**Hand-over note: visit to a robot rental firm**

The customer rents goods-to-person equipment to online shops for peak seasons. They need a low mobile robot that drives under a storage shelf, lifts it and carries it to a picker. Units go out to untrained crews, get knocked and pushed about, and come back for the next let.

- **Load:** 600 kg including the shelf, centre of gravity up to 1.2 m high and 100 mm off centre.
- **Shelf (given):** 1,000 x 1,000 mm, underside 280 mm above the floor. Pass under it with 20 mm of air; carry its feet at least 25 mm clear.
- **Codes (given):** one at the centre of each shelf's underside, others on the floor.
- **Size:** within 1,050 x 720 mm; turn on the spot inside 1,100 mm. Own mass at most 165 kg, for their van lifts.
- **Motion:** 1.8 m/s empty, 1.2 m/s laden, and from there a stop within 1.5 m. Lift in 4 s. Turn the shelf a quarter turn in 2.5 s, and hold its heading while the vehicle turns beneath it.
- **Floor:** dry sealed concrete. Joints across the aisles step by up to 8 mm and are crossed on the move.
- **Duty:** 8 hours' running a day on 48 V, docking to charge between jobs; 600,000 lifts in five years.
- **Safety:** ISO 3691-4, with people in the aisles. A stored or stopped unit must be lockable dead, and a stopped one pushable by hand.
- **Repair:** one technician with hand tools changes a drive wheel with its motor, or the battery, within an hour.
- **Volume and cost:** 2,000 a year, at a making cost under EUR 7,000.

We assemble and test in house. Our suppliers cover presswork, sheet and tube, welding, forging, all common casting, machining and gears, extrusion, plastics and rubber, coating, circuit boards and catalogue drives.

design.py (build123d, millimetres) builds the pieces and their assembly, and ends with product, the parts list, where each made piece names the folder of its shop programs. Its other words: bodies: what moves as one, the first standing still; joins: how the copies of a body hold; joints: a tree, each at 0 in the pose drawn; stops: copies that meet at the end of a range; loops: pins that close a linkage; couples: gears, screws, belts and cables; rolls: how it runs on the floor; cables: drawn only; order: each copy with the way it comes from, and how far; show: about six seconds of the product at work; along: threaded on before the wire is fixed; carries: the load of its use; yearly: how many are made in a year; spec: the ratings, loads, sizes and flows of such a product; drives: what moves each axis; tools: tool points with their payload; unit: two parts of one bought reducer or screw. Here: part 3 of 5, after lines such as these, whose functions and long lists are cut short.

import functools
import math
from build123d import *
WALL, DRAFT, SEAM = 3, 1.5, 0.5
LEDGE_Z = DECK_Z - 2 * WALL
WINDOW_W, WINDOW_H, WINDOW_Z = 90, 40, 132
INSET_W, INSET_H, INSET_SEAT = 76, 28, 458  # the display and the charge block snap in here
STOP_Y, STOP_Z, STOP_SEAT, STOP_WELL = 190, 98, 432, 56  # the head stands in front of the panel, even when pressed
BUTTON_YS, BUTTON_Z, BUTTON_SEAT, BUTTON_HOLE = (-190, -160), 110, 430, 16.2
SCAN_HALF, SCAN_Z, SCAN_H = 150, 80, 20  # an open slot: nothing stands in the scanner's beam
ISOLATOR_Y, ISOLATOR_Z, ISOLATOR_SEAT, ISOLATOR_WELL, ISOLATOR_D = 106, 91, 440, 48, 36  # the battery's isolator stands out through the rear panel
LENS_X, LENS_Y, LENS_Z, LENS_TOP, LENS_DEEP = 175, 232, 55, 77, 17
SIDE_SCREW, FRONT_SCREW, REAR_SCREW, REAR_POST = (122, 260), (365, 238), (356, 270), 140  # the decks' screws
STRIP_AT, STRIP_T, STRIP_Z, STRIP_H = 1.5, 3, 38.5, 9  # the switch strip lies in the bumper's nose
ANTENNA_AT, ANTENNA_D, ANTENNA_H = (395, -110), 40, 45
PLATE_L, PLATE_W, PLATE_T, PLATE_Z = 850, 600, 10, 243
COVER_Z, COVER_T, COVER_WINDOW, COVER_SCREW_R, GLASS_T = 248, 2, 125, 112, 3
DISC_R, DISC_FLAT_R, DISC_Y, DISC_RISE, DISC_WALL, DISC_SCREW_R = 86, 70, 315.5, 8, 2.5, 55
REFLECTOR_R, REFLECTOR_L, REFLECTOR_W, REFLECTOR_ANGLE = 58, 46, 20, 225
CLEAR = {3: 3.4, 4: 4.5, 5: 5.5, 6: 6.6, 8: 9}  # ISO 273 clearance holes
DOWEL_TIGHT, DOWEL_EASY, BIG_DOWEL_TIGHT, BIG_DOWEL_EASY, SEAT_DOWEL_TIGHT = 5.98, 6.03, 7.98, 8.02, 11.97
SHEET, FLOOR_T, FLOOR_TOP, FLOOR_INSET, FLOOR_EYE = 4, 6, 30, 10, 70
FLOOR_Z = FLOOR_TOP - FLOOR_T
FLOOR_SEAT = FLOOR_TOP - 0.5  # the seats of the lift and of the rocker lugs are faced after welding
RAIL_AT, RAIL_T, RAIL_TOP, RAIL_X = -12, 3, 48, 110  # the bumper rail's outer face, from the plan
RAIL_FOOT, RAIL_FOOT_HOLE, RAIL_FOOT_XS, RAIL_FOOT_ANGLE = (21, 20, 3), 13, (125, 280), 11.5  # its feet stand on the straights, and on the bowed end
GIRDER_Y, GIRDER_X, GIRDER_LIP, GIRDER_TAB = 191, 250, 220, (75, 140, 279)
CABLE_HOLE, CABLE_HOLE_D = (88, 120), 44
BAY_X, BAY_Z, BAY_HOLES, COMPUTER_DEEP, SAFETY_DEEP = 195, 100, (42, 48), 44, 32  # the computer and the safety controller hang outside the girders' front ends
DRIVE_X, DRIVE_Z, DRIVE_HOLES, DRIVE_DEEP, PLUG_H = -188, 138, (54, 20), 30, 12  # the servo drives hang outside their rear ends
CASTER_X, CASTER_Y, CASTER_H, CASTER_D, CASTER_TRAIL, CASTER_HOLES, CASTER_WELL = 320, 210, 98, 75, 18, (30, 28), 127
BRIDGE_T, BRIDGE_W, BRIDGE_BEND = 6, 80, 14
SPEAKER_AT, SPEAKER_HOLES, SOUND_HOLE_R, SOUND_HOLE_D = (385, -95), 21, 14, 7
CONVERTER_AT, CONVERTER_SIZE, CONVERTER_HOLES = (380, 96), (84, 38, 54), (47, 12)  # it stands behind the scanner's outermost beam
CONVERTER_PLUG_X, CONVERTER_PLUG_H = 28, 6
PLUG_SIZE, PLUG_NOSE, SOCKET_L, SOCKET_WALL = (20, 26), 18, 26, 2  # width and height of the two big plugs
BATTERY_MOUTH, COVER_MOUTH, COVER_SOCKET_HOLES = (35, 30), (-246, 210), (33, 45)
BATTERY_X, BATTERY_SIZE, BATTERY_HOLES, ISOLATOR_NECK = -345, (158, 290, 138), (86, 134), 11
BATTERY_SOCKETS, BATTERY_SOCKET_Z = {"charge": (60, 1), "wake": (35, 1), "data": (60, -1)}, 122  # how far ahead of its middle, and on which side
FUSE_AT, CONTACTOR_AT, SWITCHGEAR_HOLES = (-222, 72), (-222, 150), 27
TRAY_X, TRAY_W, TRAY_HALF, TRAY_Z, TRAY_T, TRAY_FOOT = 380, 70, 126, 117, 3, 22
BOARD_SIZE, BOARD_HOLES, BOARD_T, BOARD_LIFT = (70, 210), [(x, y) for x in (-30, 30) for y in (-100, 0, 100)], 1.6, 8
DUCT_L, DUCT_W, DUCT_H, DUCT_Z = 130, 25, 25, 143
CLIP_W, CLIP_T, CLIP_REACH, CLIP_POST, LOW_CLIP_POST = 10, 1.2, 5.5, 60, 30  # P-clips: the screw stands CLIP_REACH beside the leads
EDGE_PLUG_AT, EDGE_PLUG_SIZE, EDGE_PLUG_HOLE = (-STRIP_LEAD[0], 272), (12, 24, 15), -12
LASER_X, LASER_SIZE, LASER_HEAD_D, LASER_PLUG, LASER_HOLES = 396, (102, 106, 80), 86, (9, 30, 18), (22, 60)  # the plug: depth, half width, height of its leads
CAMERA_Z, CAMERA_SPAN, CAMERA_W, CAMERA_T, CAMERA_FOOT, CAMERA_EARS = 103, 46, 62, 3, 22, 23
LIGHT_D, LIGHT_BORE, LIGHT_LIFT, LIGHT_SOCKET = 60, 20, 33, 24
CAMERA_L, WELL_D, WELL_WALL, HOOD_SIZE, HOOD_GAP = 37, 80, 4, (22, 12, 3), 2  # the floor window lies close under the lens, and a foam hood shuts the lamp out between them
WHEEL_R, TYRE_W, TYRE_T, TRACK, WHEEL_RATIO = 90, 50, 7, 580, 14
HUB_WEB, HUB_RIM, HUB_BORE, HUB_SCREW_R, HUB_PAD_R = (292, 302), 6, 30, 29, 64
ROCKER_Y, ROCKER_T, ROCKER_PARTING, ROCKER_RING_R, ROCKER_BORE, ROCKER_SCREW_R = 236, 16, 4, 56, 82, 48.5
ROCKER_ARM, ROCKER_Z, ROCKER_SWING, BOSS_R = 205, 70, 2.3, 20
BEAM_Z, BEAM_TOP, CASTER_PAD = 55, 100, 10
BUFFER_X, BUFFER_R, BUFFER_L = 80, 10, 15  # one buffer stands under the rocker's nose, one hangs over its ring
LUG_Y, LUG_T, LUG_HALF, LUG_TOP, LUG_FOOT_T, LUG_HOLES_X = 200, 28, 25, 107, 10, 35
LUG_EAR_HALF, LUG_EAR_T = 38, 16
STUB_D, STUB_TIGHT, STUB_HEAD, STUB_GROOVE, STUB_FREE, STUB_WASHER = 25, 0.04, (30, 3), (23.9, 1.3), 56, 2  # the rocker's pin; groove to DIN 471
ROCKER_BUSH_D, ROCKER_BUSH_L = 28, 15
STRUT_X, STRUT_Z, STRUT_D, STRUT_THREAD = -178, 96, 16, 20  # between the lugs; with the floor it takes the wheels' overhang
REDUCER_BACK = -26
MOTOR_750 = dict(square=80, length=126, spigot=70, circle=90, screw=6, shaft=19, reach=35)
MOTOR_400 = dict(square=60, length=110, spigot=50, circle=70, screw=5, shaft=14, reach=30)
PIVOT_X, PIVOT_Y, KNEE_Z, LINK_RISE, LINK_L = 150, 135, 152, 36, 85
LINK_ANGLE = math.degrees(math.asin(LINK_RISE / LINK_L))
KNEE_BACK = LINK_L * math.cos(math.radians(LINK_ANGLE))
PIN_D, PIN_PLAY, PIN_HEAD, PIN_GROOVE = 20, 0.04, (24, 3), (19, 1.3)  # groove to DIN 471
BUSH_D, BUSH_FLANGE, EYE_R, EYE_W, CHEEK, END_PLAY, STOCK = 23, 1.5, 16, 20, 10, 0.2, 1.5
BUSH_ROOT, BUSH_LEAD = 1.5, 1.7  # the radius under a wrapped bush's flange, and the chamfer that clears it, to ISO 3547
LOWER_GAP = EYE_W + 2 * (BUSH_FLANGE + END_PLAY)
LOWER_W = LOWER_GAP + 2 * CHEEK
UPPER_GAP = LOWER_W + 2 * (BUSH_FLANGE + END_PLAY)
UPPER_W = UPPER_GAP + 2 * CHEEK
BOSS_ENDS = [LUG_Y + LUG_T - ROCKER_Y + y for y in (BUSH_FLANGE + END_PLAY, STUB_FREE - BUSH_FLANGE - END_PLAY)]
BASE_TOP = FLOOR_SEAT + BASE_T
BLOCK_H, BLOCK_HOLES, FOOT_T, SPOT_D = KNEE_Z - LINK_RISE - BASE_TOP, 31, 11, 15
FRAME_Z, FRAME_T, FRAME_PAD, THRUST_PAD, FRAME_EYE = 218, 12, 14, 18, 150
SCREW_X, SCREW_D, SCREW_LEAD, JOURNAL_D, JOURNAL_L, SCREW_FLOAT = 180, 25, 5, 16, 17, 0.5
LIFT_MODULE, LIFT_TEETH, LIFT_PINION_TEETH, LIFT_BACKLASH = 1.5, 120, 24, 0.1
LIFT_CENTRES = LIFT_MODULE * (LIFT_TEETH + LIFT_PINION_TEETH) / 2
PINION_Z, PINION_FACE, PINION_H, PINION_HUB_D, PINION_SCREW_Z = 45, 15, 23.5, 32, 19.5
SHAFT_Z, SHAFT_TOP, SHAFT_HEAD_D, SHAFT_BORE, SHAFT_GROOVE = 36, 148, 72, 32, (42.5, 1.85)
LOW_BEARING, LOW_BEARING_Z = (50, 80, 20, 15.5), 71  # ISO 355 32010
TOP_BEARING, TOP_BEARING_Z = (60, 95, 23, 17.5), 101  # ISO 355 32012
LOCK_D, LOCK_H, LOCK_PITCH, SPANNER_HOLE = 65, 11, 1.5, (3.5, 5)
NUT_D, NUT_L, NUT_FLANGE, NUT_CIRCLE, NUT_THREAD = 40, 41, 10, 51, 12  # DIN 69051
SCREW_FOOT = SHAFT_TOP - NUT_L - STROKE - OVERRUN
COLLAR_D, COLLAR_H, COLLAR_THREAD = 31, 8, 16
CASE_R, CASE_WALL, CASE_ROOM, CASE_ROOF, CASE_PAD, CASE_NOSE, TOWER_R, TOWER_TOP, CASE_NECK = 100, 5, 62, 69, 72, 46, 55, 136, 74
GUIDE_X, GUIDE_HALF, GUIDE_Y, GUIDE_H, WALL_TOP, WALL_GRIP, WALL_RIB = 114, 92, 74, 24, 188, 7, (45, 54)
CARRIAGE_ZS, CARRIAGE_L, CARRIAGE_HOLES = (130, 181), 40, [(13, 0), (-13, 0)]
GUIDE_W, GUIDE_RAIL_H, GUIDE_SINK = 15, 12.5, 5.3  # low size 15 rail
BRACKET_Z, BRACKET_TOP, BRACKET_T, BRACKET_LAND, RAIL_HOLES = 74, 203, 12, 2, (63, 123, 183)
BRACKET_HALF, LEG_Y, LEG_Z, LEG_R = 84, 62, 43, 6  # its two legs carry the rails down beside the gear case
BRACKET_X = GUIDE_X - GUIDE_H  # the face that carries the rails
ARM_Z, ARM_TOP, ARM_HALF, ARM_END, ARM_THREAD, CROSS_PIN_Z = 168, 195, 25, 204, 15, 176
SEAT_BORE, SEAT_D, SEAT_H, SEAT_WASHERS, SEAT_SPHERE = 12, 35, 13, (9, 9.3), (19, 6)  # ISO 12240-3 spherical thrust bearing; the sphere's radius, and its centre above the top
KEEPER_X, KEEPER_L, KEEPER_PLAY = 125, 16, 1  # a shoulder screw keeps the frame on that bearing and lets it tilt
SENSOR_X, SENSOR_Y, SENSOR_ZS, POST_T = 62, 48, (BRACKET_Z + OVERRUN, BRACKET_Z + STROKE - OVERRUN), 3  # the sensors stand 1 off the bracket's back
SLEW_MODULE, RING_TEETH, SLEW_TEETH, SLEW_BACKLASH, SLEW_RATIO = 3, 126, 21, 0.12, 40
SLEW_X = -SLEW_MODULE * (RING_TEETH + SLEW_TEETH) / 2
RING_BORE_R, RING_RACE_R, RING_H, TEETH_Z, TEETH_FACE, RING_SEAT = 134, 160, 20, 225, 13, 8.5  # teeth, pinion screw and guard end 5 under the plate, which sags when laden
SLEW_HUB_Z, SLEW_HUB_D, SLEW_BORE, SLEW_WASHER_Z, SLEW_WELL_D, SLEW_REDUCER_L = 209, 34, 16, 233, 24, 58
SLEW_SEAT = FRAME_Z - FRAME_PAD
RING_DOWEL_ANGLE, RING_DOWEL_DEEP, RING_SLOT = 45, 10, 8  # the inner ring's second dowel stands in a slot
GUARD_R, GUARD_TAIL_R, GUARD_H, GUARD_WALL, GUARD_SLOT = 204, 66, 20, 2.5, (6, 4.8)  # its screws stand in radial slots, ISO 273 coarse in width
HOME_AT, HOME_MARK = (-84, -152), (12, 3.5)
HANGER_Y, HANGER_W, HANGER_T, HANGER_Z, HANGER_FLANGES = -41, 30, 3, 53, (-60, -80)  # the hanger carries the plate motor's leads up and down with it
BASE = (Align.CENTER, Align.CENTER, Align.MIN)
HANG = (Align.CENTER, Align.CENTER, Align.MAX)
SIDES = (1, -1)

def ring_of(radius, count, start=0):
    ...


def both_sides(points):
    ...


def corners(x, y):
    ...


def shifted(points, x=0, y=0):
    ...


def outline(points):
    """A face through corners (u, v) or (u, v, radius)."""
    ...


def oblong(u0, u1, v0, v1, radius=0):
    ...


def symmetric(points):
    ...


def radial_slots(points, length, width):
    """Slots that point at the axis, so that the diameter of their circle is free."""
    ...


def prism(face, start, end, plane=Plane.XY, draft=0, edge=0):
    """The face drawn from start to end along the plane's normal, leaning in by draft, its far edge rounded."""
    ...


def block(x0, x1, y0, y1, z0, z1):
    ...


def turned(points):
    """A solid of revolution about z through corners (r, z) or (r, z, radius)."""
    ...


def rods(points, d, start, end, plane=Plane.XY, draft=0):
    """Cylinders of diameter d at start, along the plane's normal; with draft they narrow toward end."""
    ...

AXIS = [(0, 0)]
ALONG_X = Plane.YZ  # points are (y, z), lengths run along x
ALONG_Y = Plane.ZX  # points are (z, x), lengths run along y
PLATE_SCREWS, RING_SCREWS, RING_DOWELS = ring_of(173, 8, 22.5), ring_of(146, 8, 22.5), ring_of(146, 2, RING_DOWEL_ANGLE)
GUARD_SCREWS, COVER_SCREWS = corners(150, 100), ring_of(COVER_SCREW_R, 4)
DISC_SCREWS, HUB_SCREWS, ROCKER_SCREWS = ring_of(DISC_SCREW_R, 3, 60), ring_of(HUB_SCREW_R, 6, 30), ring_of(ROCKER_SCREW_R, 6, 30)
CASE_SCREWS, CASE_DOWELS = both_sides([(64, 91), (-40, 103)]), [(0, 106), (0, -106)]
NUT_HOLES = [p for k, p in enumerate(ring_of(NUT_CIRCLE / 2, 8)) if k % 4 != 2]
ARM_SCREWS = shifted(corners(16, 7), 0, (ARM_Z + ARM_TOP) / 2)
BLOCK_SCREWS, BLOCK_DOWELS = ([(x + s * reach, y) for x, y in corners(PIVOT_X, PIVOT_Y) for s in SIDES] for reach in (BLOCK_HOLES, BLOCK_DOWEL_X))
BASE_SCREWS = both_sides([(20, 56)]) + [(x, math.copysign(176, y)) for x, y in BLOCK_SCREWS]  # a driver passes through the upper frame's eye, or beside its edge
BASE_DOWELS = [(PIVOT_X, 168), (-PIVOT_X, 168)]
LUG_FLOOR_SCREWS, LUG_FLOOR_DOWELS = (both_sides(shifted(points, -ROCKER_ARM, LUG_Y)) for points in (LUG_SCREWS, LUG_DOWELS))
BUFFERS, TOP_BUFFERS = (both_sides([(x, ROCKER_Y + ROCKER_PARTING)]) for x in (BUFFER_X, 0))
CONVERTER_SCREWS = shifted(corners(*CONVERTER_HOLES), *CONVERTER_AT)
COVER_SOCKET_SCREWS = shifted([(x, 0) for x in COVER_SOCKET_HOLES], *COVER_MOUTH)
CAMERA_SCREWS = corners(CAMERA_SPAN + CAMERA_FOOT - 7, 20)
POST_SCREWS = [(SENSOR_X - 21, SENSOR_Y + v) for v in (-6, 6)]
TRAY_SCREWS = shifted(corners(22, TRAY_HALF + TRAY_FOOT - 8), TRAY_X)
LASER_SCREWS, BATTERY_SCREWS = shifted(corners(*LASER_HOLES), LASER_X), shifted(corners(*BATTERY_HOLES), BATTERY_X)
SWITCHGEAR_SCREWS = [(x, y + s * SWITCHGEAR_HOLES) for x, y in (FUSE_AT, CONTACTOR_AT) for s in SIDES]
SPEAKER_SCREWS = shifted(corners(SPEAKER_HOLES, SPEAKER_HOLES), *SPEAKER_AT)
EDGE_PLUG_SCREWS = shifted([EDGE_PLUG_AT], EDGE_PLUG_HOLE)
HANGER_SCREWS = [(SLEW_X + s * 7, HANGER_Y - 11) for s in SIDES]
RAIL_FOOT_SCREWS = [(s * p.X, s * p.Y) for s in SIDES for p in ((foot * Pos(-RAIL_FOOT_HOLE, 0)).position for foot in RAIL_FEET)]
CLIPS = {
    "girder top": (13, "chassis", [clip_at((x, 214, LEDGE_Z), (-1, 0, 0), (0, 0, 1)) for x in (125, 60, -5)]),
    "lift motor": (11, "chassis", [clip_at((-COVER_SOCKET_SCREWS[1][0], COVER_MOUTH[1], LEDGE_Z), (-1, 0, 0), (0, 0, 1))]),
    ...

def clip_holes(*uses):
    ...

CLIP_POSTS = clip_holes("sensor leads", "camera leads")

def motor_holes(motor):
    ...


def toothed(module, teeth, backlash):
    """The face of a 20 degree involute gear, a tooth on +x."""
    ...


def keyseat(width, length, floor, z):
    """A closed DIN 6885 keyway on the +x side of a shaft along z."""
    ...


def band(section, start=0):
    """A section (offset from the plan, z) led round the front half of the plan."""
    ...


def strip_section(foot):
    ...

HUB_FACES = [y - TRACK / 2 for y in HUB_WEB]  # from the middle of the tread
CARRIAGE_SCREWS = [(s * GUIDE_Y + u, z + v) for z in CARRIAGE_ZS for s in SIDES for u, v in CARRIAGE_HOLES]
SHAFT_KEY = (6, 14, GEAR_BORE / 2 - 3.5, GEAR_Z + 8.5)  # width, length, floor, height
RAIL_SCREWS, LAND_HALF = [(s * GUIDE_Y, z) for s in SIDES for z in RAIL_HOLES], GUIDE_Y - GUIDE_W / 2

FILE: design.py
# ---------------------------------------------------------------- bought drive parts

def square_of(size, radius):
    return oblong(-size / 2, size / 2, -size / 2, size / 2, radius)


def servo_case(motor):
    """z = 0 is the flange's face; the power and encoder sockets stand on the -x side of the rear cap."""
    side, length = motor["square"], motor["length"]
    with BuildPart() as part:
        add(prism(square_of(side, 5), 0, 22 - length))
        add([prism(oblong(x - math.copysign(6, x), 2 * x, y - math.copysign(6, y), 2 * y, 5), -7, -length) for x, y in motor_holes(motor)], mode=Mode.SUBTRACT)
        add(turned([(0, -length), (side / 2 - 4, -length, 4), (side / 2 - 4, 22 - length), (0, 22 - length)]))
        add(turned([(0, 0), (motor["spigot"] / 2 - 0.02, 0), (motor["spigot"] / 2 - 0.02, 2.5), (motor["spigot"] / 2 - 0.5, 3), (0, 3)]))
        add(rods([(10, 11 - length)], 15, 0, -side / 2 - 6, ALONG_X) + rods([(-10, 11 - length)], 12, 0, -side / 2 - 6, ALONG_X))
        add(rods(motor_holes(motor), CLEAR[motor["screw"]], 0, -7) + rods(AXIS, motor["shaft"] + 0.1, 3, -40.2), mode=Mode.SUBTRACT)
    return part.part


def servo_shaft(motor):
    r = motor["shaft"] / 2 - 0.01
    return turned([(0, -40), (r, -40), (r, motor["reach"] - 0.8), (r - 0.8, motor["reach"]), (0, motor["reach"])])


MOTOR_KEY, SLEW_KEY = (6, 20, 6, 17), (5, 20, 5, 17)  # width, length, floor, height


def make_servo_750():
    return servo_case(MOTOR_750)


def make_servo_750_rotor():
    with BuildPart() as part:
        add(servo_shaft(MOTOR_750))
        add(keyseat(*MOTOR_KEY), mode=Mode.SUBTRACT)
    return part.part


def make_servo_400():
    return servo_case(MOTOR_400)


def make_servo_400_rotor():
    return servo_shaft(MOTOR_400)


OUTPUT_FACE = HUB_WEB[0] - ROCKER_Y


def make_wheel_reducer():
    back, r, nose = REDUCER_BACK, ROCKER_BORE / 2 - 0.02, OUTPUT_FACE - 12.5
    with BuildPart() as part:
        add(prism(square_of(80, 5), back, -10))
        add(turned([(0, -10), (55, -10), (55, 0), (r, 0), (r, ROCKER_T - 1), (40, ROCKER_T), (40, nose, 1.5), (0, nose)]))
        add(turned([(0, back), (35, back), (35, back + 4), (15.05, back + 4), (15.05, 20), (22.05, 20), (22.05, nose), (0, nose)]), mode=Mode.SUBTRACT)
        add(rods(ROCKER_SCREWS, 6, 0, -10) + rods(motor_holes(MOTOR_750), 6, back, back + 12), mode=Mode.SUBTRACT)
    return part.part


def make_wheel_reducer_input():
    return turned([(9.5, REDUCER_BACK + 6), (15, REDUCER_BACK + 6), (15, 20), (0, 20), (0, 10), (9.5, 10)])


def make_wheel_reducer_output():
    face, pilot = OUTPUT_FACE, HUB_BORE / 2 - 0.02
    with BuildPart() as part:
        add(turned([(0, 20.3), (22, 20.3), (22, face - 12), (38, face - 12), (38, face), (pilot, face), (pilot, face + 5), (pilot - 1, face + 6), (0, face + 6)]))
        add(rods(HUB_SCREWS, 8, face, face - 12), mode=Mode.SUBTRACT)
    return part.part


def make_slew_reducer():
    back = -SLEW_REDUCER_L
    with BuildPart() as part:
        add([prism(square_of(62, 5), 0, -13), prism(square_of(62, 5), back, back + 14)])
        add(turned([(0, back), (30, back), (30, 0), (24.98, 0), (24.98, 2.5), (24.5, 3), (0, 3)]))
        add(turned([(0, back), (25, back), (25, back + 4), (12.05, back + 4), (12.05, -20), (10.05, -20), (10.05, 3), (0, 3)]), mode=Mode.SUBTRACT)
        add(rods(motor_holes(MOTOR_400), 5, 0, -13) + rods(motor_holes(MOTOR_400), 5, back, back + 14), mode=Mode.SUBTRACT)
    return part.part


def make_slew_reducer_input():
    back = -SLEW_REDUCER_L
    return turned([(7, back + 6), (12, back + 6), (12, -20.3), (0, -20.3), (0, back + 31), (7, back + 31)])


SLEW_TIP = SLEW_WASHER_Z - 0.5 - SLEW_SEAT


def make_slew_reducer_output():
    r, shoulder = SLEW_BORE / 2 - 0.01, SLEW_HUB_Z - SLEW_SEAT
    with BuildPart() as part:
        add(turned([(0, -20), (10, -20), (10, shoulder), (r, shoulder), (r, SLEW_TIP - 0.6), (r - 0.6, SLEW_TIP), (0, SLEW_TIP)]))
        add([keyseat(*SLEW_KEY), *rods(AXIS, 6, SLEW_TIP, SLEW_TIP - 14)], mode=Mode.SUBTRACT)
    return part.part


def make_slewing_ring_inner():
    race = RING_RACE_R - 0.05
    with BuildPart() as part:
        add(turned([(RING_BORE_R, 0), (race, 0), (race, 10), (race + 3, 13), (race, 16), (race, RING_H), (RING_BORE_R, RING_H)]))
        add(rods(RING_SCREWS, CLEAR[8], 0, RING_H) + rods(RING_DOWELS[:1], DOWEL_EASY, 0, RING_DOWEL_DEEP), mode=Mode.SUBTRACT)
        add([prism(slot, 0, RING_DOWEL_DEEP) for slot in radial_slots(RING_DOWELS[1:], RING_SLOT, DOWEL_EASY)], mode=Mode.SUBTRACT)
        add(rods(RING_SCREWS, SPOT_D, RING_SEAT, RING_H), mode=Mode.SUBTRACT)
    return part.part

def make_slewing_ring_outer():
    foot, top, race = TEETH_Z - FRAME_Z, PLATE_Z - FRAME_Z, RING_RACE_R + 0.05
    with BuildPart() as part:
        add(prism(toothed(SLEW_MODULE, RING_TEETH, SLEW_BACKLASH), foot, foot + TEETH_FACE))
        add(rods(AXIS, 366, foot, top))
        add(turned([(0, 0), (race, 0), (race, 10), (race + 3, 13), (race, 16), (race, top), (0, top)]), mode=Mode.SUBTRACT)
        add(rods(PLATE_SCREWS, 8, top, top - 14) + rods([HOME_AT], HOME_MARK[0], foot, foot + HOME_MARK[1]), mode=Mode.SUBTRACT)  # the home sensor finds the shallow hole
    return part.part


def make_ball_screw():
    r, journal, tip = SCREW_D / 2 - 0.05, JOURNAL_D / 2, ARM_Z + JOURNAL_L
    with BuildPart() as part:
        add(turned([(0, SCREW_FOOT), (r - 1, SCREW_FOOT), (r, SCREW_FOOT + 1), (r, ARM_Z), (journal, ARM_Z), (journal, tip - 0.7), (journal - 0.7, tip), (0, tip)]))
        add(rods([(0, CROSS_PIN_Z)], 5 + 2 * SCREW_FLOAT, -10, 10, ALONG_X) + rods(AXIS, 8, SCREW_FOOT, SCREW_FOOT + COLLAR_THREAD), mode=Mode.SUBTRACT)
    return part.part


def make_ball_nut():
    r = NUT_D / 2 - 0.02
    with BuildPart() as part:
        add(turned([(SCREW_D / 2, -NUT_L), (r - 0.8, -NUT_L), (r, 0.8 - NUT_L), (r, 0), (31, 0), (31, NUT_FLANGE), (SCREW_D / 2, NUT_FLANGE)]))
        Box(70, 48, 100, mode=Mode.INTERSECT)
        add(rods(NUT_HOLES, CLEAR[6], 0, NUT_FLANGE), mode=Mode.SUBTRACT)
    return part.part


def raceway(size, z):
    bore, outer, _, cup = size
    return outer / 2 - 7.5 + 5 * z / cup


def bearing_cup(size):
    """The outer ring of a taper roller bearing, its back on z = 0."""
    _, outer, _, cup = size
    return turned([(raceway(size, 0), 0), (outer / 2, 0, 1), (outer / 2, cup), (raceway(size, cup), cup)])


def bearing_cone(size):
    """The inner ring with its crown of rollers."""
    bore, _, wide, cup = size
    r = bore / 2
    return turned([(r, 0), (r + 4, 0), (r + 4, 2), (raceway(size, 2) - 0.04, 2), (raceway(size, cup) - 0.04, cup), (r + 7, cup + 2), (r + 7, wide), (r, wide, 1)])


def make_top_bearing_cup():
    return bearing_cup(TOP_BEARING)


def make_top_bearing_cone():
    return bearing_cone(TOP_BEARING)


def make_low_bearing_cup():
    return bearing_cup(LOW_BEARING)


def make_low_bearing_cone():
    return bearing_cone(LOW_BEARING)


def lip_seal(shaft, outer, wide):
    r0, r1 = shaft / 2 - 0.1, outer / 2 + 0.1
    return turned([(r1, 0), (r1, wide), (r0 + 1, wide), (r0, 3), (r0 + 2.5, 2), (r0 + 2.5, wide - 2), (r1 - 2, wide - 2), (r1 - 2, 0)])


def make_top_seal():
    return lip_seal(SHAFT_HEAD_D, TOP_BEARING[1], 10)


def make_low_seal():
    return lip_seal(LOCK_D, LOW_BEARING[1], 8)


def rail_section(play=0):
    w, n = GUIDE_W / 2 + play, 5.5 + play
    return Rot(0, 0, -90) * symmetric([(w, -play), (w, 4), (n, 6), (n, 8), (w, 10), (w, GUIDE_RAIL_H + play)])


def make_guide_rail():
    """Its underside is x = 0; heights are those above the floor."""
    with BuildPart() as part:
        add(prism(rail_section(), LEG_Z, BRACKET_TOP))
        add(rods([(0, z) for z in RAIL_HOLES], CLEAR[4], 0, GUIDE_RAIL_H, ALONG_X), mode=Mode.SUBTRACT)
        add(rods([(0, z) for z in RAIL_HOLES], 7.5, GUIDE_RAIL_H - GUIDE_SINK, GUIDE_RAIL_H, ALONG_X), mode=Mode.SUBTRACT)
    return part.part


def make_guide_carriage():
    with BuildPart() as part:
        add([block(4.5, GUIDE_H, -17, 17, -11.5, 11.5), block(4.5, GUIDE_H - 0.6, -16.5, 16.5, -CARRIAGE_L / 2, CARRIAGE_L / 2)])
        add([prism(rail_section(0.05), -32, 32), *rods(CARRIAGE_HOLES, 4, GUIDE_H, GUIDE_H - 6, ALONG_X)], mode=Mode.SUBTRACT)
    return part.part


def seat_sphere(play=0):
    radius, centre = SEAT_SPHERE
    return Pos(0, 0, SEAT_H + centre) * Solid.make_sphere(radius + play)


def make_thrust_bearing_cup():
    with BuildPart() as part:
        add(turned([(9.75, 0), (SEAT_D / 2 + 0.01, 0, 0.6), (SEAT_D / 2 + 0.01, SEAT_WASHERS[0]), (9.75, SEAT_WASHERS[0])]))
        add(seat_sphere(0.02), mode=Mode.SUBTRACT)
    return part.part


def make_thrust_bearing_ball():
    foot, r = SEAT_H - SEAT_WASHERS[1], SEAT_BORE / 2 - 0.01
    with BuildPart() as part:
        add(turned([(r, foot), (16, foot), (16, SEAT_H), (r, SEAT_H, 0.6)]))
        add(seat_sphere(), mode=Mode.INTERSECT)
    return part.part


def flanged_bush(bore, seat, length):
    r, brim = seat / 2 + 0.02, bore / 2 + 5
    return turned([(bore / 2, -length), (r - 0.3, -length), (r, 0.8 - length), (r, 0, BUSH_ROOT), (brim, 0), (brim, BUSH_FLANGE), (bore / 2, BUSH_FLANGE, 2)])


def make_bush():
    return flanged_bush(PIN_D, BUSH_D, CHEEK)


def make_rocker_bush():
    return flanged_bush(STUB_D, ROCKER_BUSH_D, ROCKER_BUSH_L)


def make_rocker_washer():
    r = STUB_D / 2 + 0.05
    return turned([(r, 0), (17.5, 0), (17.5, STUB_WASHER), (r, STUB_WASHER)])


def circlip(groove, t, wide, lug):
    r = groove / 2
    with BuildPart() as part:
        with BuildSketch():
            with Locations((0, 0.2 * wide)):
                Circle(r + 0.8 * wide)
            add(oblong(-6, 6, -r - lug, -r + 2, 1.5))
            Circle(r, mode=Mode.SUBTRACT)
            add(oblong(-1.5, 1.5, -r - 9, 0), mode=Mode.SUBTRACT)
            with Locations((-3.7, -r - lug / 2), (3.7, -r - lug / 2)):
                Circle(1, mode=Mode.SUBTRACT)
        extrude(amount=t)
    return part.part


def make_pin_circlip():
    return circlip(PIN_GROOVE[0], 1.2, 2.6, 4)


def make_rocker_circlip():
    return circlip(STUB_GROOVE[0], 1.2, 3, 4.4)


def make_gear_circlip():
    return circlip(SHAFT_GROOVE[0], 1.75, 4.7, 6.7)


def parallel_key(width, length):
    with BuildPart() as part:
        with BuildSketch():
            SlotOverall(length, width)
        extrude(amount=width)
        chamfer(part.edges().filter_by(Plane.XY), 0.3)
    return part.part


def make_gear_key():
    return parallel_key(*SHAFT_KEY[:2])


def make_motor_key():
    return parallel_key(*MOTOR_KEY[:2])


def make_slew_key():
    return parallel_key(*SLEW_KEY[:2])


def make_buffer():
    with BuildPart() as part:
        add(turned([(0, 0), (BUFFER_R, 0), (BUFFER_R, BUFFER_L, 1), (0, BUFFER_L)]))
        add(rods(AXIS, 6, 0, 8), mode=Mode.SUBTRACT)
    return part.part


CASTER_AXLE = [(CASTER_D / 2 - CASTER_H, -CASTER_TRAIL)]


def make_caster_plate():
    with BuildPart() as part:
        add(prism(oblong(-39, 39, -37, 37, 8), 0, -12))
        add(turned([(0, -12), (33, -12), (33, -16), (10, -16), (10, -20), (0, -20)]))
        add(rods(corners(*CASTER_HOLES), 8, 0, -12), mode=Mode.SUBTRACT)
    return part.part


def make_caster_fork():
    (z, x), = CASTER_AXLE
    with BuildPart() as part:
        add(turned([(0, -20.1), (10.05, -20.1), (10.05, -16.1), (35, -16.1), (35, -22.5, 2), (0, -22.5)]))
        add(prism(outline([(-30, -22), (x - 13, z - 13, 11), (x + 11, z - 13, 11), (28, -22)]), -6.8, 6.8, Plane.XZ))
        add(rods(CASTER_AXLE, 15, -27, 27, ALONG_Y))
    return part.part


def make_caster_wheel():
    r = CASTER_D / 2
    return turned([(7.55, -10), (16, -10), (18, -7), (27, -7), (29, -10), (r, -10, 3), (r, 10, 3), (29, 10), (27, 7), (18, 7), (16, 10), (7.55, 10)])


# ---------------------------------------------------------------- bought electrics

def boxed(size, foot, holes, screw, radius=3):
    """A case on a 3 mm flange, standing on z = 0."""
    with BuildPart(mode=Mode.PRIVATE) as part:
        add(prism(oblong(-size[0] / 2, size[0] / 2, -size[1] / 2, size[1] / 2, radius), 0, size[2], edge=radius / 2))
        add(prism(oblong(-foot[0] / 2, foot[0] / 2, -foot[1] / 2, foot[1] / 2, 2), 0, 3))
        add(rods(holes, CLEAR[screw], 0, 3), mode=Mode.SUBTRACT)
    return part.part


def plug_nose(play):
    """The section of a big plug's nose, with one corner cut off as its key."""
    w, low, high = PLUG_SIZE[0] / 2 - SOCKET_WALL - play, SOCKET_WALL + play, PLUG_SIZE[1] - SOCKET_WALL - play
    return outline([(-w, low), (w, low), (w, high - 3), (w - 3, high), (-w, high)])


def big_socket():
    """It stands on z = 0 with its mouth at x = 0, looking along -x; the plug's latches catch in its windows."""
    w, h = PLUG_SIZE[0] / 2, PLUG_SIZE[1]
    with BuildPart(mode=Mode.PRIVATE) as part:
        add(block(0, SOCKET_L, -w, w, 0, h))
        add([prism(plug_nose(0), 0, PLUG_NOSE, ALONG_X), block(12, 17, -w, w, h / 2 - 4, h / 2 + 4)], mode=Mode.SUBTRACT)
    return part.part


def big_plug():
    w, h, arm = PLUG_SIZE[0] / 2, PLUG_SIZE[1], PLUG_SIZE[0] / 2 - SOCKET_WALL - 0.1
    with BuildPart() as part:
        add([prism(oblong(-w, w, 0.5, h, 2), -20, 0, ALONG_X), prism(plug_nose(0.1), 0, PLUG_NOSE - 0.5, ALONG_X)])
        for s in SIDES:
            add(block(1, PLUG_NOSE, s * (arm - 1.2), s * (arm - 2.4), 0, h), mode=Mode.SUBTRACT)
            add(prism(outline([(12.05, s * (arm - 0.1)), (12.05, s * (arm + 0.6)), (16.5, s * (arm - 0.1))]), h / 2 - 3, h / 2 + 3))
    return part.part


def make_battery_plug():
    return big_plug()


def make_cover_plug():
    return big_plug()


def make_cover_socket():
    w = PLUG_SIZE[0] / 2
    with BuildPart() as part:
        add([big_socket(), block(SOCKET_L, COVER_SOCKET_HOLES[1] + 6, -w, w, 0, 3)])
        add(rods([(x, 0) for x in COVER_SOCKET_HOLES], CLEAR[4], 0, 3), mode=Mode.SUBTRACT)
    return part.part


ISOLATOR = Pos(-BATTERY_SIZE[0] / 2 - ISOLATOR_NECK, ISOLATOR_Y, ISOLATOR_Z - FLOOR_TOP) * Rot(0, -90, 0)


def isolator_spindle():
    """Its collar keeps the knob in the switch."""
    return turned([(0, 0), (5, 0), (5, -5), (8, -5), (8, -9), (0, -9)])


def make_battery():
    length, width, high = BATTERY_SIZE
    with BuildPart() as part:
        add(boxed(BATTERY_SIZE, (length + 27, width - 6), corners(*BATTERY_HOLES), 5, 8))
        add(Pos(*BATTERY_MOUTH, high) * Rot(0, 0, 180) * big_socket())  # main and fused auxiliary output
        add(rods([(ISOLATOR_Y, ISOLATOR_Z - FLOOR_TOP)], ISOLATOR_D + 8, -length / 2, -length / 2 - ISOLATOR_NECK, ALONG_X))
        add(ISOLATOR * isolator_spindle(), mode=Mode.SUBTRACT)
        for x, side in BATTERY_SOCKETS.values():
            add(rods([(BATTERY_SOCKET_Z, x)], 14, side * width / 2, side * (width / 2 + 3), ALONG_Y))
        add([prism(oblong(-45, 45, s * 110 - 14, s * 110 + 14, 8), high, high - 12) for s in SIDES], mode=Mode.SUBTRACT)  # grips
    return part.part


def make_isolator_knob():
    """A quarter turn parts the cells from all of the pack's sockets; the hole takes a padlock."""
    with BuildPart() as part:
        add(turned([(0, 0), (ISOLATOR_D / 2, 0), (ISOLATOR_D / 2, 7, 1.5), (0, 7)]))
        add([prism(oblong(-16, 16, -4.5, 4.5, 3), 7, 20, edge=2), isolator_spindle()])
        add(rods([(14, 9)], 5, -5, 5, ALONG_Y), mode=Mode.SUBTRACT)
    return part.part


# The sockets on the faces of the units that hang on the girders; they all look outward.
DRIVE_PLUGS = {"wheel": (38, 14), "axis": (38, -14), "wheel encoder": (20, 14), "axis encoder": (20, -14), "stop": (2, 14), "bus": (2, -14), "speed": (-17, -14), "plus": (-36, 14), "minus": (-36, -14)}
COMPUTER_PORTS = {"radio": (38, 30), "supply": (38, 15), "laser": (38, 0), "upper camera": (-38, 30), "lower camera": (-38, 15)}
SAFETY_PLUGS = {"front stop": (38, -30), "reset": (38, -15), "board": (38, 0), "laser": (38, 15), "supply": (11, 0), "left speed": (11, -30), "right speed": (11, -15), "rear cover": (-16, -22),
                "contactor": (-16, -7), "rear bumper": (-16, 8), "left drive": (-38, -30), "right drive": (-38, -15), "lift high": (-38, 0), "lift low": (-38, 15), "front bumper": (-38, 30)}


def make_servo_drive():
    """Drawn with its keyed plugs in; its back gives its heat to the girder."""
    with BuildPart() as part:
        add(boxed((98, 56, DRIVE_DEEP), (116, 50), corners(*DRIVE_HOLES), 4))
        add([block(x - 8, x + 8, y - 11, y + 11, DRIVE_DEEP, DRIVE_DEEP + PLUG_H) for x, y in DRIVE_PLUGS.values()])
    return part.part


def bay_unit(deep):
    return boxed((100, 84, deep), (96, 108), corners(*BAY_HOLES), 4)


def make_computer():
    deep = COMPUTER_DEEP
    with BuildPart() as part:
        add(bay_unit(deep))
        add([block(x - 2, x + 2, -50, 50, deep - 7, deep) for x in range(-24, 25, 8)], mode=Mode.SUBTRACT)
        add([block(x - 8, x + 8, y - 6, y + 6, deep, deep + 2) for x, y in COMPUTER_PORTS.values()])
    return part.part


def make_safety_controller():
    """Drawn with its keyed terminal plugs in."""
    with BuildPart() as part:
        add(bay_unit(SAFETY_DEEP))
        add([block(x - 9, x + 9, y - 5, y + 5, SAFETY_DEEP, SAFETY_DEEP + PLUG_H) for x, y in SAFETY_PLUGS.values()])
    return part.part


def make_converter():
    length, width, high = CONVERTER_SIZE
    with BuildPart() as part:
        add(boxed(CONVERTER_SIZE, (length + 20, width - 2), corners(*CONVERTER_HOLES), 4))
        add([block(s * CONVERTER_PLUG_X - 8, s * CONVERTER_PLUG_X + 8, -10, 10, high, high + CONVERTER_PLUG_H) for s in SIDES])  # plugs
    return part.part


def make_fuse_holder():
    with BuildPart() as part:
        add(boxed((26, 42, 24), (16, 64), both_sides([(0, SWITCHGEAR_HOLES)]), 4))
        add(rods(both_sides([(0, 14)]), 8, 24, 30))
    return part.part


def make_contactor():
    with BuildPart() as part:
        add(boxed((40, 40, 48), (16, 64), both_sides([(0, SWITCHGEAR_HOLES)]), 4, 16))
        add(rods(both_sides([(0, 8)]), 8, 48, 55))
    return part.part


def make_laser_scanner():
    """On its foot plate, with the system plug at its back; the two leads leave that sideways."""
    (length, width, high), (deep, half, lead), eye, r = LASER_SIZE, LASER_PLUG, SCAN_Z - FLOOR_TOP, LASER_HEAD_D / 2
    with BuildPart() as part:
        add(boxed((length, width, eye - 13), (60, width + 26), corners(*LASER_HOLES), 4, 20))
        add(turned([(0, 20), (r - 7, 20), (r - 7, eye - 13), (r - 1, high - 10), (r, high - 10), (r, high, 3), (0, high)]))
        add(prism(oblong(-half, half, lead - 9, lead + 9, 3), -length / 2, -length / 2 - deep, ALONG_X))
    return part.part


def make_camera():
    with BuildPart() as part:
        add(boxed((32, 32, 22), (56, 10), ring_of(CAMERA_EARS, 2), 3))
        add(turned([(0, 22), (7, 22), (7, 30), (8.5, 31), (8.5, CAMERA_L), (6, CAMERA_L), (5, CAMERA_L - 1), (0, CAMERA_L - 1)]))
        add(rods([(9, 11)], 10, 12, 20, ALONG_X))  # M8 Ethernet socket
    return part.part


def make_lens_hood():
    outer, bore, t = HOOD_SIZE
    return turned([(bore / 2, 0), (outer / 2, 0), (outer / 2, t), (bore / 2, t)])


def make_sensor():
    """An M8 x 1 barrel with its lock nut; z = 0 is the nut's seat, and the face looks along -z."""
    with BuildPart() as part:
        add(rods(AXIS, 8, -18, 12))
        with BuildSketch():
            RegularPolygon(6.5, 6, major_radius=False)
        extrude(amount=4)
    return part.part


def make_speaker():
    with BuildPart() as part:
        add(prism(square_of(52, 5), 0, 2))
        add(turned([(0, 2), (24, 2), (15, 16), (20, 16), (20, 30), (0, 30)]))
        add([turned([(0, 0), (22, 0), (8, 11), (0, 9)]), *rods(corners(SPEAKER_HOLES, SPEAKER_HOLES), CLEAR[3], 0, 2)], mode=Mode.SUBTRACT)
    return part.part


def make_antenna():
    return turned([(0, -12), (6, -12), (6, 0), (ANTENNA_D / 2, 0), (ANTENNA_D / 2 - 1, ANTENNA_H, 3), (0, ANTENNA_H)])


def panel_nut(d, across):
    with BuildPart() as part:
        with BuildSketch():
            RegularPolygon(across / 2, 6, major_radius=False)
            Circle(d / 2, mode=Mode.SUBTRACT)
        extrude(amount=2.5)
        Cone(0.48 * across + 4.3, 0.48 * across, 2.5, align=BASE, mode=Mode.INTERSECT)
    return part.part


def make_antenna_nut():
    return panel_nut(12, 15)


def make_button_nut():
    return panel_nut(16, 19)


def make_stop_button():
    """The body with its yellow collar; z = 0 is the panel's face."""
    return turned([(0, -18), (7, -18), (7, -11), (8, -10), (8, 0), (21, 0), (21, 1.5), (10, 2), (10, 5), (6.6, 5), (6.6, 0), (0, 0)])


def make_stop_button_head():
    return turned([(0, 4), (6.5, 4), (6.5, 10), (15, 10, 1.5), (15, 21, 6), (0, 21)])


def make_push_button():
    return turned([(0, -20), (7, -20), (7, -13), (8, -12), (8, 0), (10, 0), (9.5, 2.5), (7, 2.5), (7, 4, 1), (0, 4)])


def inset_unit():
    """A bezel on z = 0, a body behind it, and two barbs that catch the panel's back."""
    w, h = INSET_W / 2, INSET_H / 2
    with BuildPart(mode=Mode.PRIVATE) as part:
        add([prism(oblong(-w - 4, w + 4, -h - 4, h + 4, 6), 0, 3), prism(oblong(0.15 - w, w - 0.15, 0.15 - h, h - 0.15, 2), 0, -12)])
        add(prism(symmetric([(w + 0.5, -WALL - 0.05), (w - 0.2, -WALL - 5)]), -5, 5, Plane.XZ))
    return part.part


def make_display():
    with BuildPart() as part:
        add(inset_unit())
        add(block(-33, 33, -12, 12, 2.4, 3), mode=Mode.SUBTRACT)
    return part.part


def make_charge_block():
    with BuildPart() as part:
        add(inset_unit())
        add([prism(oblong(s * 5, s * 35, -11, 11, 3), 1, 3) for s in SIDES] + rods(ring_of(20, 2), 5, -12, 1), mode=Mode.SUBTRACT)
    return part.part


def make_charge_contact():
    with BuildPart() as part:
        add(prism(oblong(-15, 15, -11, 11, 3), 1, 4))
        add(turned([(0, 1), (2.5, 1), (2.5, -12), (5, -12), (5, -17), (0, -17)]))  # terminal
    return part.part


def make_switch_strip():
    return band(strip_section(STRIP_Z), RAIL_X)


def make_grommet():
    r = CABLE_HOLE_D / 2
    return turned([(r - 1.5, -1.5, 1), (r + 1.5, -1.5), (r + 1.5, 0), (r, 0), (r, SHEET), (r + 1.5, SHEET), (r + 1.5, SHEET + 1.5), (r - 1.5, SHEET + 1.5, 1)])


def make_edge_plug():
    """The socket on its foot, drawn with the plug in."""
    length, width, high = EDGE_PLUG_SIZE
    with BuildPart() as part:
        add([prism(oblong(-length / 2, length / 2, -width / 2, width / 2, 2), 0, high), prism(oblong(EDGE_PLUG_HOLE - 6, 0, -6, 6, 2), 0, 3)])
        add(rods([(EDGE_PLUG_HOLE, 0)], CLEAR[4], 0, 3), mode=Mode.SUBTRACT)
    return part.part


def clip_eye(d):
    return d / 2 + CLIP_REACH, d / 2 + CLIP_T


def p_clip(d):
    """Drawn shut; its screw is the z axis."""
    with BuildPart() as part:
        add(prism(outline([(-CLIP_W / 2, -5, 4), (CLIP_W / 2, -5, 4), (CLIP_W / 2, clip_eye(d)[0]), (-CLIP_W / 2, clip_eye(d)[0])]), 0, 2 * CLIP_T))
        add(rods([clip_eye(d)], d + 2 * CLIP_T, -CLIP_W / 2, CLIP_W / 2, ALONG_X))
        add(rods([clip_eye(d)], d, -CLIP_W, CLIP_W, ALONG_X) + rods(AXIS, CLEAR[4], 0, 2 * CLIP_T), mode=Mode.SUBTRACT)
    return part.part


def make_clip_3():
    return p_clip(3)


def make_clip_8():
    return p_clip(8)


def make_clip_10():
    return p_clip(10)


def make_clip_11():
    return p_clip(11)


def make_clip_13():
    return p_clip(13)


def make_cable_duct():
    """Its back is y = 0; trough and clip-on lid are one solid"""
    with BuildPart() as part:
        add(prism(oblong(0, DUCT_W, 0, DUCT_H, 1.5), -DUCT_L / 2, DUCT_L / 2, ALONG_X))
        add(prism(oblong(1, DUCT_W - 1, 1, DUCT_H - 1, 0.5), -DUCT_L / 2, DUCT_L / 2, ALONG_X), mode=Mode.SUBTRACT)
    return part.part


TAPE_Z = (LENS_Z + LENS_TOP) / 2


def make_led_tape():
    back = 2.6 - LENS_DEEP
    with BuildPart() as part:
        add(band([(back, -5), (back + 2, -5), (back + 2, 5), (back, 5)], LENS_X + 6))
        add(block(0, 500, LENS_Y + 5, 400, -9, 9), mode=Mode.INTERSECT)
    return part.part


# ---------------------------------------------------------------- fasteners; z = 0 is the face that bears, the shank points to -z

def socket_screw(d, length, head, key):
    top = head[-1][1]
    with BuildPart() as part:
        add(turned([(0, -length), (d / 2 - 0.1 * d, -length), (d / 2, 0.1 * d - length), *head, (0, top)]))
        with BuildSketch(Plane.XY.offset(top)):
            RegularPolygon(key / 2, 6, major_radius=False)
        extrude(amount=-0.45 * d, mode=Mode.SUBTRACT)
    return part.part


def cap_screw(d, length):
    across, key = {3: (5.5, 2.5), 4: (7, 3), 5: (8.5, 4), 6: (10, 5), 8: (13, 6)}[d]
    return socket_screw(d, length, [(d / 2, 0), (across / 2, 0), (across / 2, 0.9 * d), (across / 2 - 0.1 * d, d)], key)


def button_screw(d, length):
    across, key = {4: (7.6, 2.5), 5: (9.5, 3), 6: (10.5, 4)}[d]
    return socket_screw(d, length, [(d / 2, 0), (across / 2, 0), (across / 2, 0.08 * d), (0.4 * across, 0.35 * d), (0.42 * d, 0.55 * d)], key)


def sunk_screw(d, length):
    return socket_screw(d, length, [(d / 2, -0.62 * d), (1.12 * d, 0)], {6: 4, 8: 5}[d])


def standoff(d, length, stud):
    with BuildPart() as part:
        with BuildSketch():
            RegularPolygon({3: 5.5, 4: 7, 5: 8}[d] / 2, 6, major_radius=False)
        extrude(amount=length)
        Cylinder(d / 2, stud, align=HANG)
        add(rods(AXIS, d, length, length - min(2.5 * d, length - 2)), mode=Mode.SUBTRACT)
    return part.part


def dowel(d, length):
    return turned([(0, 0), (0.4 * d, 0), (d / 2, 0.1 * d), (d / 2, length - 0.1 * d), (0.4 * d, length), (0, length)])


def make_spring_pin():
    """Its end stands out of the thrust arm, so that pliers can draw it."""
    with BuildPart() as part:
        add(dowel(5, 50))
        Hole(1.5)
    return part.part


def make_tapping_screw():
    with BuildPart() as part:
        add(turned([(0, -13), (0.4, -13), (2.1, -9.6), (2.1, 0), (4, 0), (4, 2), (2.6, 3.5), (0, 3.5)]))
        add([block(-2, 2, -0.5, 0.5, 1.5, 4), block(-0.5, 0.5, -2, 2, 1.5, 4)], mode=Mode.SUBTRACT)
    return part.part


def make_keeper_screw():
    return socket_screw(6, 11, [(3, 0), (4, 0), (4, KEEPER_L), (6.5, KEEPER_L), (6.5, KEEPER_L + 5.5)], 4)


def make_set_screw():
    return socket_screw(4, 6, [(2, 0)], 2)


def make_pinion_washer():
    return turned([(3.2, 0), (9, 0), (9, 1.6), (3.2, 1.6)])


def make_cap_screw_m3x6():
    return cap_screw(3, 6)


def make_cap_screw_m4x6():
    return cap_screw(4, 6)


def make_cap_screw_m4x8():
    return cap_screw(4, 8)


def make_cap_screw_m4x12():
    return cap_screw(4, 12)


def make_cap_screw_m4x16():
    return cap_screw(4, 16)


def make_cap_screw_m5x8():
    return cap_screw(5, 8)


def make_cap_screw_m5x16():
    return cap_screw(5, 16)


def make_cap_screw_m5x25():
    return cap_screw(5, 25)


def make_cap_screw_m6x16():
    return cap_screw(6, 16)


def make_cap_screw_m6x20():
    return cap_screw(6, 20)


def make_cap_screw_m6x25():
    return cap_screw(6, 25)


def make_cap_screw_m8x16():
    return cap_screw(8, 16)


def make_cap_screw_m8x20():
    return cap_screw(8, 20)


def make_cap_screw_m8x30():
    return cap_screw(8, 30)


def make_button_screw_m4x10():
    return button_screw(4, 10)


def make_button_screw_m5x12():
    return button_screw(5, 12)


def make_button_screw_m5x20():
    return button_screw(5, 20)


def make_button_screw_m6x10():
    return button_screw(6, 10)


def make_button_screw_m6x12():
    return button_screw(6, 12)


def make_sunk_screw_m6x12():
    return sunk_screw(6, 12)


def make_sunk_screw_m8x20():
    return sunk_screw(8, 20)


def make_standoff_m3x8():
    return standoff(3, 8, 6)


def make_standoff_m3x30():
    return standoff(3, 30, 6)


def make_standoff_m4x25():
    return standoff(4, 25, 6)


def make_standoff_m4x30():
    return standoff(4, 30, 8)


def make_standoff_m4x60():
    return standoff(4, CLIP_POST, 6)


def make_standoff_m5x70():
    return standoff(5, 70, 7)


def make_standoff_m5x140():
    return standoff(5, REAR_POST, 6)


def make_dowel_6x16():
    return dowel(6, 16)


def make_dowel_8x16():
    return dowel(8, 16)


def make_dowel_8x20():
    return dowel(8, 20)


def make_dowel_12x24():
    return dowel(12, 24)


# ---------------------------------------------------------------- places

HERE, ABOUT, OVER = Location(), Rot(0, 0, 180), Rot(180, 0, 0)
ENDS = (HERE, ABOUT)
FORWARD, BACKWARD = Rot(0, 90, 0), Rot(0, -90, 0)  # these turn z to +x and to -x
OUTWARD = {s: Rot(-90 * s, 0, 0) for s in SIDES}


def spots(points, z, turn=HERE, frame=HERE):
    return [frame * Pos(x, y, z) * turn for x, y in points]


def across(x, y, z, offset):
    """On a pin along y, offset outward from y, looking outward."""
    return Pos(x, y, z) * OUTWARD[1 if y > 0 else -1] * Pos(0, 0, offset)


def in_keyseat(key):
    return Pos(key[2], 0, key[3]) * FORWARD


AXLES = [Pos(0, s * ROCKER_Y, WHEEL_R) * OUTWARD[s] for s in SIDES]
WHEELS = [axle * Rot(0, 0, REFLECTOR_ANGLE) for axle in AXLES]
TREADS, DISCS = ([wheel * Pos(0, 0, y - ROCKER_Y) for wheel in WHEELS] for y in (TRACK / 2, DISC_Y))
CASTERS = spots(corners(CASTER_X, CASTER_Y), CASTER_H)
PIVOTS = corners(PIVOT_X, PIVOT_Y)
LOWER_LINKS, UPPER_LINKS = (spots(shifted(PIVOTS, -KNEE_BACK), KNEE_Z, Rot(0, s * LINK_ANGLE, 0)) for s in SIDES)
BUSHES = [link_at * Pos(x, s * gap / 2, 0) * OUTWARD[-s] for links, gap in ((LOWER_LINKS, LOWER_GAP), (UPPER_LINKS, UPPER_GAP)) for link_at in links for x in (0, LINK_L) for s in SIDES]
ROCKER_BUSHES = [across(-ROCKER_ARM, s * ROCKER_Y, ROCKER_Z, z) * turn for s in SIDES for z, turn in zip(BOSS_ENDS, (OVER, HERE))]
STUBS = [across(-ROCKER_ARM, s * LUG_Y, ROCKER_Z, STUB_HEAD[1]) * OVER for s in SIDES]
LOWER_YOKE, UPPER_YOKE = (Pos(-PIVOT_X - KNEE_BACK, 0, KNEE_Z) * Rot(0, s * LINK_ANGLE, 0) for s in SIDES)
SHORT_PINS = [across(x, y, KNEE_Z - LINK_RISE, LOWER_W / 2) for x, y in PIVOTS]
LONG_PINS = [across(x - back, y, z, UPPER_W / 2) for back, z in ((KNEE_BACK, KNEE_Z), (0, KNEE_Z + LINK_RISE)) for x, y in PIVOTS]
CIRCLIPS = [pin * Pos(0, 0, -grip - END_PLAY - 0.05) * OVER for pins, grip in ((SHORT_PINS, LOWER_W), (LONG_PINS, UPPER_W)) for pin in pins]
MODULE = Pos(SCREW_X, 0, 0)
LIFT_MOTOR = Pos(SCREW_X + LIFT_CENTRES, 0, CASE_PAD) * OVER * Rot(0, 0, 90)
PINION = Pos(SCREW_X + LIFT_CENTRES, 0, PINION_Z) * Rot(0, 0, 180 / LIFT_PINION_TEETH)
LIFT_ROTOR = PINION * Pos(0, 0, CASE_PAD - PINION_Z) * OVER
WHEEL_MOTORS = [axle * Pos(0, 0, REDUCER_BACK) for axle in AXLES]
SLEW = Pos(SLEW_X, 0, SLEW_SEAT) * ABOUT
SLEW_MOTOR = Pos(SLEW_X, 0, SLEW_SEAT - SLEW_REDUCER_L) * Rot(0, 0, 90)
CAMERAS = [Pos(0, 0, CAMERA_Z) * ABOUT, Pos(0, 0, CAMERA_Z - CAMERA_T) * OVER * Rot(0, 0, 90)]
SENSORS = [Pos(SENSOR_X - POST_T, SENSOR_Y, z) * BACKWARD for z in SENSOR_ZS] + spots([HOME_AT], FRAME_Z - FRAME_T, OVER)
SAFETY, COMPUTER = (across(BAY_X, s * GIRDER_Y, BAY_Z, SHEET) for s in SIDES)
DRIVES = [across(DRIVE_X, s * GIRDER_Y, DRIVE_Z, SHEET) for s in SIDES]

BATTERY_PLUG = Pos(BATTERY_X, 0, FLOOR_TOP) * Pos(*BATTERY_MOUTH, BATTERY_SIZE[2]) * ABOUT
COVER_PLUG = Pos(*COVER_MOUTH, LEDGE_Z)
BOARD_Z = TRAY_Z + BOARD_LIFT
STOPS = [end * Pos(STOP_SEAT, STOP_Y, STOP_Z) * FORWARD for end in ENDS]
BUTTONS = [end * Pos(BUTTON_SEAT, y, BUTTON_Z) * FORWARD for end in ENDS for y in BUTTON_YS]
DISPLAY, CHARGER = (end * Pos(INSET_SEAT, 0, WINDOW_Z) * FORWARD * Rot(0, 0, 90) for end in ENDS)
HANDS = ("left", "right")

# What each set of fasteners holds: its piece, the body that carries it, and its seats.
# Metal threads, the locking ring's too, go in with medium thread locker; screws that clamp plastic have a nylon patch instead.
FASTENINGS = {
    "casters": ("Cap screw M8x16", "chassis", [seat for caster in CASTERS[:2] for seat in spots(corners(*CASTER_HOLES), BRIDGE_T, frame=caster)]),
    **{f"{hand} caster": ("Cap screw M8x20", f"{hand} rocker", spots(corners(*CASTER_HOLES), CASTER_PAD, frame=caster)) for hand, caster in zip(HANDS, CASTERS[2:])},
    "buffers": ("Sunk screw M6x12", "chassis", spots(BUFFERS, FLOOR_Z, OVER)),
    "top buffers": ("Button screw M6x10", "chassis", spots(TOP_BUFFERS, LEDGE_Z)),
    "floor dowels": ("Dowel 8x16", "chassis", spots(BASE_DOWELS + LUG_FLOOR_DOWELS, FLOOR_Z)),
    "lugs": ("Cap screw M8x16", "chassis", spots(LUG_FLOOR_SCREWS, FLOOR_SEAT + LUG_FOOT_T)),
    **{f"{hand} strut": ("Cap screw M8x30", "chassis", [across(STRUT_X, s * LUG_Y, STRUT_Z, LUG_EAR_T)]) for hand, s in zip(HANDS, SIDES)},
    **{f"{hand} motor": ("Cap screw M6x16", f"{hand} rocker", spots(motor_holes(MOTOR_750), -7, OVER, motor)) for hand, motor in zip(HANDS, WHEEL_MOTORS)},
    **{f"{hand} reducer": ("Cap screw M6x25", f"{hand} rocker", spots(ROCKER_SCREWS, ROCKER_T, frame=axle)) for hand, axle in zip(HANDS, AXLES)},
    **{f"{hand} hub": ("Cap screw M8x20", f"{hand} wheel", spots(HUB_SCREWS, HUB_FACES[1], frame=tread)) for hand, tread in zip(HANDS, TREADS)},
    **{f"{hand} disc": ("Button screw M4x10", f"{hand} wheel", spots(DISC_SCREWS, HUB_FACES[1] + DISC_WALL, frame=tread)) for hand, tread in zip(HANDS, TREADS)},
    "ball nut": ("Cap screw M6x20", "hollow shaft", spots(NUT_HOLES, SHAFT_TOP + NUT_FLANGE, frame=MODULE)),
    "lift motor": ("Cap screw M6x16", "chassis", spots(motor_holes(MOTOR_750), -7, OVER, LIFT_MOTOR)),
    "rails": ("Cap screw M4x16", "lift", [Pos(BRACKET_X + GUIDE_RAIL_H - GUIDE_SINK, y, z) * FORWARD for y, z in RAIL_SCREWS]),
    "arm": ("Cap screw M6x25", "lift", [Pos(BRACKET_X - BRACKET_T, y, z) * BACKWARD for y, z in ARM_SCREWS]),
    "carriages": ("Cap screw M4x12", "chassis", [Pos(GUIDE_X + WALL_GRIP, y, z) * FORWARD for y, z in CARRIAGE_SCREWS]),
    "collar": ("Sunk screw M8x20", "lift", spots(AXIS, SCREW_FOOT - COLLAR_H, OVER, MODULE)),
    "block dowels": ("Dowel 8x20", "chassis", spots(BLOCK_DOWELS, FLOOR_SEAT)),
    "case dowels": ("Dowel 6x16", "chassis", spots(CASE_DOWELS, FLOOR_SEAT, frame=MODULE)),
    "case": ("Cap screw M8x20", "chassis", spots(CASE_SCREWS, BASE_TOP + FOOT_T, frame=MODULE)),
    "blocks": ("Cap screw M8x20", "chassis", spots(BLOCK_SCREWS, BASE_TOP + FOOT_T)),
    "base": ("Cap screw M8x16", "chassis", spots(BASE_SCREWS, BASE_TOP)),
    "thrust dowel": ("Dowel 12x24", "upper frame", [Pos(SCREW_X, 0, FRAME_Z - 1) * OVER]),
    "slew motor": ("Cap screw M5x16", "upper frame", spots(motor_holes(MOTOR_400), -7, OVER, SLEW_MOTOR)),
    "slew reducer": ("Cap screw M5x25", "upper frame", spots(motor_holes(MOTOR_400), FRAME_PAD, frame=SLEW)),
    "slew pinion": ("Button screw M6x12", "slew pinion", [Pos(SLEW_X, 0, SLEW_WASHER_Z + 1.6)]),
    "guard": ("Button screw M4x10", "upper frame", spots(GUARD_SCREWS, FRAME_Z + GUARD_WALL)),
    "ring dowels": ("Dowel 6x16", "upper frame", spots(RING_DOWELS, FRAME_Z - 10)),
    "ring": ("Cap screw M8x20", "upper frame", spots(RING_SCREWS, FRAME_Z + RING_SEAT)),
    "cover posts": ("Standoff M4x30", "upper frame", spots(COVER_SCREWS, FRAME_Z)),
    "cover": ("Button screw M4x10", "upper frame", spots(COVER_SCREWS, COVER_Z + COVER_T)),
    "plate": ("Sunk screw M8x20", "plate", spots(PLATE_SCREWS, PLATE_Z + PLATE_T)),
    **{f"{way} camera": ("Standoff M3x30", "chassis", spots(ring_of(CAMERA_EARS, 2), 3, frame=camera)) for way, camera in zip(("upper", "lower"), CAMERAS)},
    **{f"{way} light": ("Cap screw M3x6", "chassis", spots(ring_of(CAMERA_EARS, 2), LIGHT_LIFT + BOARD_T, frame=camera)) for way, camera in zip(("upper", "lower"), CAMERAS)},
    "on base": ("Cap screw M4x8", "chassis", spots(CAMERA_SCREWS + POST_SCREWS, BASE_TOP + 3)),
    "switchgear": ("Cap screw M4x8", "chassis", spots(SWITCHGEAR_SCREWS, FLOOR_SEAT + 3)),
    "scanner": ("Cap screw M4x8", "chassis", spots(LASER_SCREWS, FLOOR_TOP + 3)),
    "edge plug": ("Cap screw M4x8", "chassis", spots(EDGE_PLUG_SCREWS, FLOOR_TOP + 3)),
    "hanger": ("Cap screw M4x12", "upper frame", spots(HANGER_SCREWS, FRAME_Z - FRAME_T - HANGER_T, OVER)),
    "clip posts": ("Standoff M4x60", "chassis", spots(CLIP_POSTS, FLOOR_SEAT)),
    "low clip post": ("Standoff M4x30", "chassis", spots(clip_holes("plate motor"), BASE_TOP)),
    **{f"{use} clips": ("Cap screw M4x6" if body == "chassis" else "Cap screw M4x12", body, [seat * Pos(0, 0, 2 * CLIP_T) for seat in seats]) for use, (_, body, seats) in CLIPS.items()},
    "bumpers": ("Cap screw M5x8", "chassis", spots(RAIL_FOOT_SCREWS, FLOOR_TOP + RAIL_FOOT[2])),
    "tray": ("Cap screw M4x8", "chassis", spots(TRAY_SCREWS, FLOOR_TOP + TRAY_T)),
    **{name: ("Cap screw M4x8", "chassis", spots(corners(*BAY_HOLES), 3, frame=unit)) for name, unit in (("safety", SAFETY), ("computer", COMPUTER))},
    **{f"{hand} drive": ("Cap screw M4x8", "chassis", spots(corners(*DRIVE_HOLES), 3, frame=unit)) for hand, unit in zip(HANDS, DRIVES)},
    "converter": ("Cap screw M4x8", "chassis", spots(CONVERTER_SCREWS, FLOOR_TOP + 3)),
    "cover socket": ("Cap screw M4x8", "chassis", spots(COVER_SOCKET_SCREWS, LEDGE_Z + 3)),
    "battery": ("Cap screw M5x8", "chassis", spots(BATTERY_SCREWS, FLOOR_TOP + 3)),
    "speaker": ("Cap screw M3x6", "chassis", spots(SPEAKER_SCREWS, FLOOR_TOP + 2)),
    "board posts": ("Standoff M3x8", "chassis", spots(shifted(BOARD_HOLES, TRAY_X), TRAY_Z)),
